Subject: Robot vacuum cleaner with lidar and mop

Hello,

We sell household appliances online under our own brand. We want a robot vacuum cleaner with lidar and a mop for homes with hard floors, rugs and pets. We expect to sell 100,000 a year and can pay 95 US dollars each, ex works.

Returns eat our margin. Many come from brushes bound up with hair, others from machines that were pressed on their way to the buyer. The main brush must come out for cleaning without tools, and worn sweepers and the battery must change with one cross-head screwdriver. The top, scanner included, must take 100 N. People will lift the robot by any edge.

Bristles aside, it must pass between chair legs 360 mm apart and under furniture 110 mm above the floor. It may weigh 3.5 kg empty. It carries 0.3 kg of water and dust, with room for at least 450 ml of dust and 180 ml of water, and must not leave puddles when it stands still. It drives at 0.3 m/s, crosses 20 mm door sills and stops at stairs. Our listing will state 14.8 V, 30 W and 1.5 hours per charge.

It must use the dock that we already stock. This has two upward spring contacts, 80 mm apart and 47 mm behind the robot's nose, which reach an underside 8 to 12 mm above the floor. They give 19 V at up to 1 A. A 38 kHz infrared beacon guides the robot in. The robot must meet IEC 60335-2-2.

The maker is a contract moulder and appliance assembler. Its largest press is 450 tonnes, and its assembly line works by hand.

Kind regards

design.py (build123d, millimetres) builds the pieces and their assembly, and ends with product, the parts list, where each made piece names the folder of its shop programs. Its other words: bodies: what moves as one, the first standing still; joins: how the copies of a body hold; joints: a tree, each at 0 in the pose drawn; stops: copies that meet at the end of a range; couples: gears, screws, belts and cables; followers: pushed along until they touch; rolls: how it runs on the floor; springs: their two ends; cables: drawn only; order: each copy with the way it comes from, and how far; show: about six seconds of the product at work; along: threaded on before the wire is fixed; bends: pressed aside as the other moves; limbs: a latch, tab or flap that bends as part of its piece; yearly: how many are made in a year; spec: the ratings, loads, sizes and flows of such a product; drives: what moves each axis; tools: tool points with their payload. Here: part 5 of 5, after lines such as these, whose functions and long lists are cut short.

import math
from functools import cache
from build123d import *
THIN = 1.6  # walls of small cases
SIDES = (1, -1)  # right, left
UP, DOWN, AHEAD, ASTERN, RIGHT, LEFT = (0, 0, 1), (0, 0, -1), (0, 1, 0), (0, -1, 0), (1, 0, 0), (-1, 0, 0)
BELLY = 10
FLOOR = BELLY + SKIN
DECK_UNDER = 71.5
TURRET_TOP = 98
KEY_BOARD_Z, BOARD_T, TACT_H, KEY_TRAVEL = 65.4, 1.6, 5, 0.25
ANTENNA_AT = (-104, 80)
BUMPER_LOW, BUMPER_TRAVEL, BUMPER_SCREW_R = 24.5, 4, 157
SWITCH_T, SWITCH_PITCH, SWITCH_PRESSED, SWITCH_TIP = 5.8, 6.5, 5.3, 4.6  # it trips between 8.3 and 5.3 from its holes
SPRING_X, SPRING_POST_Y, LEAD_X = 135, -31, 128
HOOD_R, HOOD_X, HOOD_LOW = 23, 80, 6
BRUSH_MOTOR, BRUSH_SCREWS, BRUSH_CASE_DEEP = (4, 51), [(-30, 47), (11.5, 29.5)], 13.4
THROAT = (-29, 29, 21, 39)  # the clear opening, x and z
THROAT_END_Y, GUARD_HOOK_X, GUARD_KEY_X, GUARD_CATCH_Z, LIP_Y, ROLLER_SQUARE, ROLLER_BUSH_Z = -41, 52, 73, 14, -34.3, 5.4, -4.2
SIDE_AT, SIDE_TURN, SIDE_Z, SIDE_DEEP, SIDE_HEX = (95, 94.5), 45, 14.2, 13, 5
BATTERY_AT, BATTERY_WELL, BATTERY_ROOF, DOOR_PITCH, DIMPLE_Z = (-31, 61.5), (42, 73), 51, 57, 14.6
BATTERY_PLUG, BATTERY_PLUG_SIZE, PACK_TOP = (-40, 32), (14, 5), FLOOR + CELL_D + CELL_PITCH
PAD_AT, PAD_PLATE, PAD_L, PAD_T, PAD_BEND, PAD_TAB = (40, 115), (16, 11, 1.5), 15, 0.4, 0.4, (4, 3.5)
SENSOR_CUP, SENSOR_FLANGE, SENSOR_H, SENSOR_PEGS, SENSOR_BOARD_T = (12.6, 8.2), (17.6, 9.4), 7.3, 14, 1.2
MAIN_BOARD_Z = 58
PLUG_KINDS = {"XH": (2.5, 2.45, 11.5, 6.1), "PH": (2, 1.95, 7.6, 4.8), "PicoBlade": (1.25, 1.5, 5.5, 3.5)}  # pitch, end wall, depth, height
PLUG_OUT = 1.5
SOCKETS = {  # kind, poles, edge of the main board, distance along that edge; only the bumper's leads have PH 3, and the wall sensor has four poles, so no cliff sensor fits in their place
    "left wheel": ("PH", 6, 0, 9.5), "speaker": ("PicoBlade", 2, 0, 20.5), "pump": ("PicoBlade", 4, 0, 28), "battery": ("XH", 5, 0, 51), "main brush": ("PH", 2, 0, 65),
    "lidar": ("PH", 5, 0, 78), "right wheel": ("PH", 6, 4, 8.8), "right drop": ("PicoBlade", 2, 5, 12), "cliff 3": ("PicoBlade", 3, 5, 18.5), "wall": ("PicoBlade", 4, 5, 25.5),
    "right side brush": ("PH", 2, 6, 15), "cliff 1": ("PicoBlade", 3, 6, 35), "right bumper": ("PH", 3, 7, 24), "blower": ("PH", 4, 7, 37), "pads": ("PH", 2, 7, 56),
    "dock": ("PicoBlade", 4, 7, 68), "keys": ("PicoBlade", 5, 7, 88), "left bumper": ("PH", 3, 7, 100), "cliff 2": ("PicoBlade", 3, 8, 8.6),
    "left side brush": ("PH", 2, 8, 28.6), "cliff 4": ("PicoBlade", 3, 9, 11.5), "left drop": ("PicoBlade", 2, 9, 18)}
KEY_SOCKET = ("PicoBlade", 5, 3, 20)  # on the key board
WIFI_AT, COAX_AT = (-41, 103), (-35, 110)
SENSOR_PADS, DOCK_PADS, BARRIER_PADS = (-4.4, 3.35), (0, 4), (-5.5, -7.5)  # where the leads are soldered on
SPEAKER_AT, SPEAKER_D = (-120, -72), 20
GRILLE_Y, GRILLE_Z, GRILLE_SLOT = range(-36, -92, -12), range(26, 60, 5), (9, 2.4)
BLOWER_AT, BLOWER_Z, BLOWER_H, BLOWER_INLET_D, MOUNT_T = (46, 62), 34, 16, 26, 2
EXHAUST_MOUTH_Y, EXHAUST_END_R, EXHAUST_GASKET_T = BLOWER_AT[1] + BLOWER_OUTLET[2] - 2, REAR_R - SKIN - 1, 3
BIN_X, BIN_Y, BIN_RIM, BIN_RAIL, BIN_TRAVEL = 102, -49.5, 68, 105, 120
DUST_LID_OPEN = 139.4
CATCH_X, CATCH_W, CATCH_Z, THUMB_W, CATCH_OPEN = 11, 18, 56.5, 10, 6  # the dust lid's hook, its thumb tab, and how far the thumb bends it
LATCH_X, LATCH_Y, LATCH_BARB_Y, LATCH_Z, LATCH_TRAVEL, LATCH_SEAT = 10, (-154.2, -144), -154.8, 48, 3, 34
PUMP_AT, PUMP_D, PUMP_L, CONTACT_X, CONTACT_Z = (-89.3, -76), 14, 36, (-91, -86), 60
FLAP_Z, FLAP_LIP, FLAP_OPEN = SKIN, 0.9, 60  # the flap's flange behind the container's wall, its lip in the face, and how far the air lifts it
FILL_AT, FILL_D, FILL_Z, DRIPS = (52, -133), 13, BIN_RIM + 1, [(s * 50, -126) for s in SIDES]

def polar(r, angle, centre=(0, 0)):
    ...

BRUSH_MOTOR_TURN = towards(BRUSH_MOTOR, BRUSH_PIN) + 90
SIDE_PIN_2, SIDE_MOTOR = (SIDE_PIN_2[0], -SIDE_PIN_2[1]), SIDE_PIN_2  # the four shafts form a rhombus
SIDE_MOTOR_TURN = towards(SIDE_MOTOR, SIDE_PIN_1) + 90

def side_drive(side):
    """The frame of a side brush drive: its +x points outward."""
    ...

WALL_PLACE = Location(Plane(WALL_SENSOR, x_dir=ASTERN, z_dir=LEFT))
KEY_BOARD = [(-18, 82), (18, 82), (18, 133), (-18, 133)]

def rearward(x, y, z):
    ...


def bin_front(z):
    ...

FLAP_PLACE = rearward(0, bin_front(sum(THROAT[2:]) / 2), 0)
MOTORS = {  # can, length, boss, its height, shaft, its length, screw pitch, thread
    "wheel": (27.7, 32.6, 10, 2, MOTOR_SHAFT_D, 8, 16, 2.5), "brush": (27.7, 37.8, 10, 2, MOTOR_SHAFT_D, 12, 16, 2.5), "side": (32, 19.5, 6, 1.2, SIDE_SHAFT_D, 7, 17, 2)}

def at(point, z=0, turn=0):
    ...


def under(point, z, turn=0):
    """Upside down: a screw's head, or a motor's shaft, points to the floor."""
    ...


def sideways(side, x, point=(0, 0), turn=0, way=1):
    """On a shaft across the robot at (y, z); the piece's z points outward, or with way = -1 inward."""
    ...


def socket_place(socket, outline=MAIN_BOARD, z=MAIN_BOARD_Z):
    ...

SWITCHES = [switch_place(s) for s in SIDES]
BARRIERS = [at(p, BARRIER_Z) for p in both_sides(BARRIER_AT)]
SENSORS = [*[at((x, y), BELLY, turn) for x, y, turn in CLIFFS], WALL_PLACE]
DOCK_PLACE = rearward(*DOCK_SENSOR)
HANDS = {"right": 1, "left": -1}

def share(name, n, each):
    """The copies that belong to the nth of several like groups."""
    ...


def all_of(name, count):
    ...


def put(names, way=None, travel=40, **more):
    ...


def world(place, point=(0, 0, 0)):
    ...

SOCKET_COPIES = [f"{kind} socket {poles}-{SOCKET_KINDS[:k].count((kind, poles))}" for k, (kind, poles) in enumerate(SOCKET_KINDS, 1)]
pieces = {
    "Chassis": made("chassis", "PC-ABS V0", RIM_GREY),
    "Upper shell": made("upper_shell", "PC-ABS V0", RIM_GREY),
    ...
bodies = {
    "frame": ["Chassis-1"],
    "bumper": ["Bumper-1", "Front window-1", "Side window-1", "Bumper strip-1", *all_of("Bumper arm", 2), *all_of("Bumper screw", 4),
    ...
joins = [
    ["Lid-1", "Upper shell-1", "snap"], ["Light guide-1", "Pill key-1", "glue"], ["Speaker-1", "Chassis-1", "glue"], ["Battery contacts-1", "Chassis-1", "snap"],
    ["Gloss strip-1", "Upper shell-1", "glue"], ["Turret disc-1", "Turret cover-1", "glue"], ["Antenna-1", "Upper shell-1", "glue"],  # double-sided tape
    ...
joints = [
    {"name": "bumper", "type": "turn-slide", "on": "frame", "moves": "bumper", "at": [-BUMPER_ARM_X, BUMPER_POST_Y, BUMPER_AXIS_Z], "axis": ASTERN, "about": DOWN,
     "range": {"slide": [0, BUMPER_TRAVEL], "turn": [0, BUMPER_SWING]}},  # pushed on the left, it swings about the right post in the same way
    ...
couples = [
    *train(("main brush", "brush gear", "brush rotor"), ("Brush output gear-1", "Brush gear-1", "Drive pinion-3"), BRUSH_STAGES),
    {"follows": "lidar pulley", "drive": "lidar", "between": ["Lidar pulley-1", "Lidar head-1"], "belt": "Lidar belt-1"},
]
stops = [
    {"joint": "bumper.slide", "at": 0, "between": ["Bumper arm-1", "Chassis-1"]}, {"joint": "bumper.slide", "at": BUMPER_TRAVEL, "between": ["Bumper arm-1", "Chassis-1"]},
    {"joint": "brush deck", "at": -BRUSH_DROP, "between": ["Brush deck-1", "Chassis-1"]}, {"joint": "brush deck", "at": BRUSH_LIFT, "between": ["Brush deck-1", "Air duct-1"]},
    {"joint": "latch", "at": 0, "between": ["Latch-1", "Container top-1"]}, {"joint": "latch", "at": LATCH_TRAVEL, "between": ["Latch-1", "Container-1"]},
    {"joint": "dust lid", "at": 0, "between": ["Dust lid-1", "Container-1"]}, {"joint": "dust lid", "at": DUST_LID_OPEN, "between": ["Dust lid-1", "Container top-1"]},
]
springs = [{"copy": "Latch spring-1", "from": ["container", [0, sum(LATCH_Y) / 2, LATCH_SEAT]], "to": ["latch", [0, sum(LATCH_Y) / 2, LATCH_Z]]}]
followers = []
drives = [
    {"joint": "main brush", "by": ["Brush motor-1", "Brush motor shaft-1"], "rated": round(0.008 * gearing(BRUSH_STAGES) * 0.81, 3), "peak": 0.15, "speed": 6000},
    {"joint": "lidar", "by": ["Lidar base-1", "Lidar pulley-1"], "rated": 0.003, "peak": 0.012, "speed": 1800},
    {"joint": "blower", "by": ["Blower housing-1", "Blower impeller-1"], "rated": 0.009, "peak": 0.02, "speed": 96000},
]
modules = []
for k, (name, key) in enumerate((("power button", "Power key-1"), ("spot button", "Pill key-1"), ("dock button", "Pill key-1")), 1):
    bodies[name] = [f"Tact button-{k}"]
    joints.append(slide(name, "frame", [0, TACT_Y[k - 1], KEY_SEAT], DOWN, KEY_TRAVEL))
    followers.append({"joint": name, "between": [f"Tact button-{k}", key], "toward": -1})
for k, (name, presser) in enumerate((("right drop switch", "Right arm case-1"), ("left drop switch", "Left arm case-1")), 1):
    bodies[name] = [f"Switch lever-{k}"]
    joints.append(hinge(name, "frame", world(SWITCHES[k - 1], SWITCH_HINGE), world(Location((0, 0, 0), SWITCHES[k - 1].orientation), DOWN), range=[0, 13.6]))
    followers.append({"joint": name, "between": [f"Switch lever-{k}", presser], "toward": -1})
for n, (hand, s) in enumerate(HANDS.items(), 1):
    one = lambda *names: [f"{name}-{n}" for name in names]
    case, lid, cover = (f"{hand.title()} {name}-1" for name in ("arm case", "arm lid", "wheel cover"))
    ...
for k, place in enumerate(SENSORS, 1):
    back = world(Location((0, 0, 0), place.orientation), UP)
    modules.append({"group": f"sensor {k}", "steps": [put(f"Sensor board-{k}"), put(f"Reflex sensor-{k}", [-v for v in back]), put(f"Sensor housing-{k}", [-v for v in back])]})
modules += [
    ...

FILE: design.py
    {"group": "top", "steps": [
        {"group": "rocker", "steps": [put("Pill key-1"), put("Light guide-1", DOWN)]},
        {"group": "keypad", "steps": [put("Key board-1"), put("Key socket-1", UP), *[put([f"Tact switch-{k}", f"Tact button-{k}"], UP) for k in (1, 2, 3)]]},
        {"group": "duct", "steps": [put("Air duct-1"), put("Duct gasket-1", ASTERN), put("Blower gasket-1", DOWN)]},
        put("Upper shell-1"), put("@keypad", DOWN), put(all_of("Key board screw", 2), DOWN), put("Power key-1", UP), put("@rocker", UP), put("Gloss strip-1", UP), put("Lid-1", UP),
        put("Turret cover-1", UP), put("Turret disc-1", UP), put(all_of("Turret screw", 4), DOWN),
        put(["Lidar base-1", "Lidar head-1", "Lidar pulley-1", "Lidar belt-1"], DOWN, 50), put(all_of("Lidar screw", 3), DOWN),
        put("Duct lining-1", DOWN), put("@duct", DOWN), put(all_of("Duct screw", 3), DOWN), put("Antenna-1", DOWN)]},
    {"group": "controller", "steps": [put("Main board-1"), put(SOCKET_COPIES, UP)]},
    {"group": "bumper shell", "steps": [put("Bumper-1"), put("Front window-1", ASTERN), put("Side window-1", LEFT), put("@sensor 5", LEFT)]},
    {"group": "container unit", "steps": [
        {"group": "lidded top", "steps": [
            put("Container top-1"), put("Lid seal-1", UP), put("Prefilter-1", UP), put("HEPA filter-1", UP), put("Dust lid-1", UP), put("Hinge pin-1", LEFT), put("Hinge pin-2", RIGHT)]},
        {"group": "mop", "steps": [put("Mop plate-1"), put(all_of("Mop magnet", 4), UP), put("Mop cloth-1", in_place="opened")]},  # its hem is stretched over the plate
        {"group": "valved tube", "steps": [put("Air tube-1"), put("Air valve-1", ASTERN, 10)]},
        put("Container-1"), put(all_of("Container magnet", 4), DOWN), put(all_of("Drip nozzle", 2), DOWN), put("Inlet flap-1", ASTERN, 20), put("Air pump-1", UP, 70), put("@valved tube", UP),
        put(all_of("Contact rivet", 2), AHEAD), put("Latch spring-1", UP), put("Latch-1", UP), put("@lidded top", UP), put("Fill plug-1", UP), put("@mop", DOWN)]},
]
order = [
    *modules,
    put("Chassis-1"), put(all_of("Charging pad", 2), DOWN), *[put(f"@sensor {k}", UP, 70) for k in range(1, 5)], put("@dock sensor", UP, 70),
    put(all_of("Sensor washer", 4), UP, 70), put(all_of("Sensor screw", 4), UP, 70),
    put("@caster unit", DOWN, 50), put("Caster clip-1", LEFT, 10),
    put("Battery contacts-1", DOWN, 60), put("Speaker-1", UP, 70), put("Spring contacts-1", UP), put("@brush module", UP, 80), put(all_of("Port screw", 2), UP),
    put(all_of("Trunnion keeper", 2), UP, 60), put(all_of("Keeper screw", 4), UP, 70),
    *[put(f"@{hand} {name}", UP, 90) for name in ("wheel module", "side drive") for hand in HANDS], put(all_of("Cover screw", 6), UP, 70), put(all_of("Side drive screw", 4), DOWN),
    put(all_of("Blower mount", 3), UP, 50), put(["Blower housing-1", "Blower impeller-1"], UP, 70), put(share("Blower mount", 2, 3), UP, 50),
    put(all_of("Blower washer", 3), UP, 50), put(all_of("Blower screw", 3), UP, 60),
    put("Exhaust floor-1", UP, 50), put("@exhaust hood", UP, 50), put(all_of("Exhaust screw", 2), UP, 50),
    *[put(f"@{hand} barrier", UP, 60) for hand in HANDS], put(all_of("Barrier screw", 2), UP, 60), *[put(f"@{hand} bumper arm", UP, 60) for hand in HANDS],
    put(all_of("Guide washer", 2), UP, 60), put(all_of("Guide screw", 2), UP, 60), put("@controller", UP), put(all_of("Board screw", 4), UP),
    put("@container unit", ASTERN, BIN_TRAVEL),
    put("@top", UP, 60), put(all_of("Shell screw", 6), DOWN, 70),  # its leads are plugged in while it is held 90 up, with the bumper lying ahead on its lead
    put("@bumper shell", AHEAD, 170), put("Bumper strip-1", DOWN), put(all_of("Bumper screw", 4), DOWN),
    put("Battery pad-1", DOWN, 60), put("Battery-1", DOWN, 60), put("Battery door-1", DOWN), put(all_of("Door screw", 2), DOWN),
    *[put(f"@{hand} bristles", DOWN) for hand in HANDS], put(all_of("Side brush screw", 2), DOWN),
]


# ---------------------------------------------------------------- cables

def lead(d, finish, points, first, last, body="frame", end_body=None, held=1):
    """A cable through points; it starts along first and ends along last, with its last `held` points on end_body."""
    points = [Vector(p) for p in points]
    path = Edge.make_spline(points, [Vector(first).normalized(), Vector(last).normalized()], scale=False)
    on = [body] * (len(points) - held) + [end_body or body] * held
    return {"d": d, "finish": finish, "through": [[name, [round(v, 1) for v in p], [round(v, 2) for v in path.tangent_at(p)]] for name, p in zip(on, points)]}


def plug(socket, *board, across=0):
    """Where a wire leaves its plug, and which way."""
    place = socket_place(socket, *board)
    return world(place, (across, -PLUG_OUT, PLUG_KINDS[socket[0]][3] / 2)), world(Location((0, 0, 0), place.orientation), ASTERN)


def loom(name, d, points, last, finish="black rubber", end_body=None, held=1):
    start, first = plug(SOCKETS[name])
    return [lead(d, finish, [start, *points], first, last, end_body=end_body, held=held)]


def pair(name, d, points, ends, last, end_body=None):
    """A red wire, the plus, from the first of the two middle poles and a black one from the second; they run side by side, each to its terminal."""
    wires, pitch = [], PLUG_KINDS[SOCKETS[name][0]][0]
    for t, finish, tail in zip(SIDES, ("black rubber", "red rubber"), ends):
        start, first = plug(SOCKETS[name], across=t * pitch / 2)
        aside = (Vector(start) - Vector(plug(SOCKETS[name])[0])) * (d / pitch)
        wires.append(lead(d, finish, [start, *[Vector(p) + aside for p in points], tail], first, last, end_body=end_body))
    return wires


def flipped(side, *points):
    return [(side * x, y, z) for x, y, z in points]

def terminals(place, kind):
    d, length = MOTORS[kind][:2]
    return [world(place, (t * d / 3, 0, -length - 2.5)) for t in SIDES]


def sensor_pads(k, lift=0):
    return world(SENSORS[k - 1], (*SENSOR_PADS, SENSOR_H + SENSOR_BOARD_T + lift))


# Supply rails
#   VBAT    14.8 V (12 to 16.8), 5 A peak: the pack, through a 7 A fuse; its own board protects the cells, and the controller reads its thermistor
#   dock    19 V 1 A from the two pads; a MAX1873 charges the pack from it at 0.74 A to 16.8 V by itself, also when the pack has cut off, and the controller can only stop it
#   VSYS    the dock through a diode, or VBAT through a latching switch that the power key closes and the controller holds; off, the pack gives some microamps
#   5 V     TPS5430 from VSYS, 1.2 A: amplifier, and the two switched rails below
#   3.3 V   AMS1117 from 5 V, 0.4 A: controller, Wi-Fi module, gyroscope, encoders, light barriers, dock receivers, keys
#   VMOT    VBAT behind a P-channel switch, 4.5 A peak: wheels, brushes, blower
#   VAUX    5 V behind a P-channel switch, 0.5 A: lidar and pump
#   VIR     5 V in short pulses, 0.25 A: the diodes of the cliff and wall sensors, which are read lit and dark so that daylight cancels
#   The power key opens VMOT and VAUX directly, and so does a reset by the watchdog; on a dropped wheel or a jam the controller opens them.
# Loads, with their driver or input and their cable
#   wheel motors and Hall encoders    a DRV8871 each, limit 0.9 A; timer inputs          "right wheel", "left wheel"
#   main brush motor                  DRV8871, limit 2 A; a shunt shows a jam            "main brush"
#   side brush motors                 an AO3400, a freewheel diode and a shunt each      "right side brush", "left side brush"
#   blower                            its own driver; PWM out, speed in                  "blower"
#   lidar                             AO3400 for its motor; serial line                  "lidar"
#   pump                              AO3400, over the spring contacts                   "pump"
#   cliff and wall sensors            analogue inputs with 1k loads                      "cliff 1" to "cliff 4", "wall"
#   dock receivers, left and right    interrupt inputs                                   "dock"
#   drop switches, barriers, keys     inputs with pull-ups                               "right drop", "left drop", "right bumper", "left bumper", "keys"
#   speaker                           PAM8302, behind a divider and low-pass             "speaker"
# The two side drives are alike, so the left motor's wires are swapped: both brushes sweep inward.
# The leads of the lidar, the keys and the antenna lie in loops that let the top rise 90.
key_plug, key_way = plug(KEY_SOCKET, KEY_BOARD, KEY_BOARD_Z)
contacts = rearward(sum(CONTACT_X) / 2, bin_front(CONTACT_Z) + 0.4, CONTACT_Z)
pad_plugs = [plug(SOCKETS["pads"], across=-s) for s in SIDES]
cables = [
    *loom("battery", 3.2, [(-44.5, 56, 60.5), (-41, 43, 56), (BATTERY_PLUG[0], BATTERY_PLUG[1] + BATTERY_PLUG_SIZE[1] / 2, BATTERY_ROOF + 4.2)], ASTERN),
    *loom("lidar", 2.2, [(-15.5, 60, 59), (-4, 56, 55), (2, 56, 42), (2, 55, 28), (2, 45, 19), (2, 35, 28), (2, 37, 42), (-1, 44, 53), (-9, 46, 57.5), (-16, 39, 59.5), (-17, 30.5, 60)], ASTERN),
    *loom("blower", 2, [(25, 133.5, 59.3), (25.3, 135.6, 53), (26, 127, 44), (28, 108, 36), (29, 96, 31), (32, 82, 28.5), (34, 76.5, BLOWER_Z - 14)], DOWN),
    *loom("keys", 0.8, [(-27.5, 131.4, 65), (-32, 128.5, 69.3), (-48, 121, 69.6), (-66, 113, 69.6), (-72, 106, 69.6), (-64, 103, 69.6), (-46, 112, 69.6), (-30, 113.5, 69.2), key_plug],
          [-v for v in key_way], "grey rubber"),
    *loom("dock", 1.2, [(-5, 132.5, 58.5), (-3, 135.6, 55), world(DOCK_PLACE, (*DOCK_PADS, SENSOR_H + SENSOR_BOARD_T + 0.6))], DOWN),
    *loom("wall", 1.2, [(110, 93, 61.5), (124, 74, 62), (LEAD_X, 55, 61.4), (LEAD_X, 46, 61.2), (LEAD_X, 30, 61.2), (LEAD_X, 12, 61.2), (132, 2, 61.2), (138.5, 0, 61.5), (143, -4, 54),
                        (143, -8, 42), (143, -2, 32), (144, 12, 27), (147, 24, 27), world(WALL_PLACE, (SENSOR_PADS[0], -5.8, SENSOR_H + 2.4)), sensor_pads(5, 0.6)], UP, end_body="bumper", held=2),
    *pair("main brush", 1.4, [(-31, 56, 59), (-30, 36, 57), (-25, 19, 55), (-26, 7, 52)], terminals(sideways(-1, HOOD_X, BRUSH_MOTOR, BRUSH_MOTOR_TURN), "brush"), LEFT, "brush deck"),
    *pair("speaker", 0.9, [(-76.5, 55, 64), (-77, 30, 68.5), (-82, 10, 69.6), (-94, -20, 69), (-104, -37, 66), (-114, -49, 57), (-119, -63, 34)],
          [world(at(SPEAKER_AT, FLOOR + 1), (t * 1.5, 6.5, 2.4)) for t in SIDES], DOWN),
    *pair("pump", 0.9, [(-71, 55, 64), (-72.5, 30, 68.5), (-77, 8, 69.6), (-85, -20, 68), (-88.5, -32, 62)], [world(contacts, (t * 2.5, 0, -6.4)) for t in SIDES], ASTERN),
    lead(1.3, "black rubber", [pad_plugs[0][0], (8, 133, 56), (11, 127, 48.5), (20, 114, 43), (31, 103, 33), (35, 102, 21), (37, 104.5, 15), (39.5, 109.5, FLOOR + PAD_T + 0.6)], AHEAD, AHEAD),
    lead(1.3, "red rubber", [pad_plugs[1][0], (4, 133, 56), (0, 127, 49), (-14, 114, 46), (-31, 103, 35), (-35, 102, 21), (-37, 104.5, 15), (-39.5, 109.5, FLOOR + PAD_T + 0.6)], AHEAD, AHEAD),
    lead(1.1, "grey rubber", [(*COAX_AT, MAIN_BOARD_Z + BOARD_T + 3.2), (-45, 108, 65.5), (-50, 95, 67), (-49, 78, 68.5), (-52, 62, 68.5), (-61, 57, 68.5), (-67, 66, 69), (-72, 81, 69.5),
                              (-86, 87, 69.7), (*ANTENNA_AT, DECK_UNDER - 1)], LEFT, LEFT),
    *[lead(0.9, finish, [(x, bin_front(CONTACT_Z) - 4.5, CONTACT_Z), (x, -59, 55), (x, -61, 38), (x, -64, 29), (x, PUMP_AT[1] + 6.3, 26)], ASTERN, ASTERN, "container")
      for x, finish in zip(CONTACT_X, ("red rubber", "black rubber"))],
]
for n, (hand, s) in enumerate(HANDS.items(), 1):
    cables += [
        *loom(f"{hand} wheel", 2, flipped(s, (92, 60, 62.5), (101, 50, 63), (102, 37, 66), (91, 36, 68), (86, 42, 60.5), (85.9, 44, 53)), DOWN, end_body=f"{hand} wheel arm"),
        *loom(f"cliff {n}", 1.2, [*flipped(s, (72.5, 126.5, 56.5), (70, 127.5, 46)), sensor_pads(n, 9), sensor_pads(n)], DOWN),
        *loom(f"cliff {n + 2}", 1.2, [*flipped(s, (108, 87.5, 58), (116, 77, 45)), sensor_pads(n + 2, 9), sensor_pads(n + 2)], DOWN),
        *pair(f"{hand} side brush", 0.9, flipped(s, (88.6, 113.9, 57.5), (86.5, 109, 52.8), (87, 102, 52.5)), terminals(side_drive(s) * under(SIDE_MOTOR, SIDE_DEEP + THIN, SIDE_MOTOR_TURN), "side")[::s], (0, -1, -0.4)),
        *pair(f"{hand} drop", 0.9, flipped(s, (104, 79, 63), (106, 66, 64), (106, 44, 67), (108, 32, 68)), [world(SWITCHES[n - 1], (x, -3.8, SWITCH_T / 2)) for x in (0, -5.08)], (s, 0, -1.2)),
        *loom(f"{hand} bumper", 1.2, [*flipped(s, (38, 131.5, 57), (39, 127, 49), (43, 113, 38)), *[world(BARRIERS[n - 1], (*BARRIER_PADS, SENSOR_BOARD_T + lift)) for lift in (8, 0)]], DOWN),
    ]


# Air goes from the brush through the container, its filters and the duct to the blower, and on to the grille; the pump's air presses the water out of the nozzles.
flows = [
    {"of": "air", "in": [0, THROAT_END_Y + 2, sum(THROAT[2:]) / 2], "out": [*polar(EXHAUST_END_R - 3, -30), GRILLE_Z[3]], "open": {"inlet flap": FLAP_OPEN}},
    {"of": "water", "in": [*FILL_AT, BIN_RIM - 6], "out": [*DRIPS[0], BELLY - 2], "bore": 1},
]


def sweeping(turns):
    return {"right side brush": 360 * turns, "left side brush": 360 * turns, "main brush": 1080 * turns, "lidar": 720 * turns, "blower": 2160 * turns, "inlet flap": FLAP_OPEN}


product = {
    "name": "Lidar robot vacuum cleaner with mop",
    "yearly": 100000,
    "pieces": pieces,
    "bodies": bodies,
    "joins": joins,
    "joints": joints,
    "stops": stops,
    "couples": couples,
    "followers": followers,
    "limbs": [{"name": "inlet flap", "of": "Inlet flap-1", "box": [[THROAT[0] + 1, THROAT[2] + 1, FLAP_Z + 0.2], [THROAT[1] - 1, THROAT[3] - 3.2, FLAP_Z + 1.4]],
               "at": world(FLAP_PLACE, (0, THROAT[3] - 2.5, FLAP_Z + 0.8)), "axis": LEFT, "range": [0, FLAP_OPEN]},
              {"name": "lid catch", "of": "Dust lid-1", "box": [[CATCH_X - CATCH_W, BIN_Y + 1.2, CATCH_Z - 4], [CATCH_X + CATCH_W, BIN_Y + 9, BIN_RIM - 0.5]],
               "at": [CATCH_X, BIN_Y + 2.3, BIN_RIM - 0.5], "axis": LEFT, "range": [0, CATCH_OPEN]}],
    "springs": springs,
    "bends": [["Suction boot-1", "Brush deck-1"], ["Suction boot-1", "Brush guard-1"], ["Suction boot-1", "Container-1"], ["Duct gasket-1", "Container top-1"]],
    "drives": drives,
    "tools": [{"on": "Container-1", "at": [0, -110, 40], "payload_kg": 0.3}],  # water and dust
    "rolls": {"along": AHEAD, "wheels": [["right wheel", "Tyre-1"], ["left wheel", "Tyre-2"], ["caster roller", "Caster roller-1"]]},
    "cables": cables,
    "order": order,
    "show": [
        {"move": {"power key": KEY_TRAVEL}, "seconds": 0.2},
        {"move": {"power key": 0, **sweeping(1)}, "seconds": 0.6, "steady": True},
        {"move": {"roll": 400, **sweeping(4)}, "seconds": 1.8, "steady": True},
        {"move": {"roll": 404, "bumper.slide": BUMPER_TRAVEL, **sweeping(4.5)}, "seconds": 0.3, "steady": True},
        {"move": {"roll": 250, "bumper.slide": 0, **sweeping(6)}, "seconds": 0.9, "steady": True},
        {"move": {"inlet flap": 0, "latch": LATCH_TRAVEL}, "seconds": 0.3},
        {"move": {"container": BIN_TRAVEL}, "seconds": 1},
        {"move": {"lid catch": CATCH_OPEN}, "seconds": 0.2},
        {"move": {"dust lid": DUST_LID_OPEN}, "seconds": 0.9},
    ],
    "spec": {"size": [325, 320, TURRET_TOP], "grams": 3000, "volts": 14.8, "watts": 30, "run_hours": 1.5, "flows": flows},
}
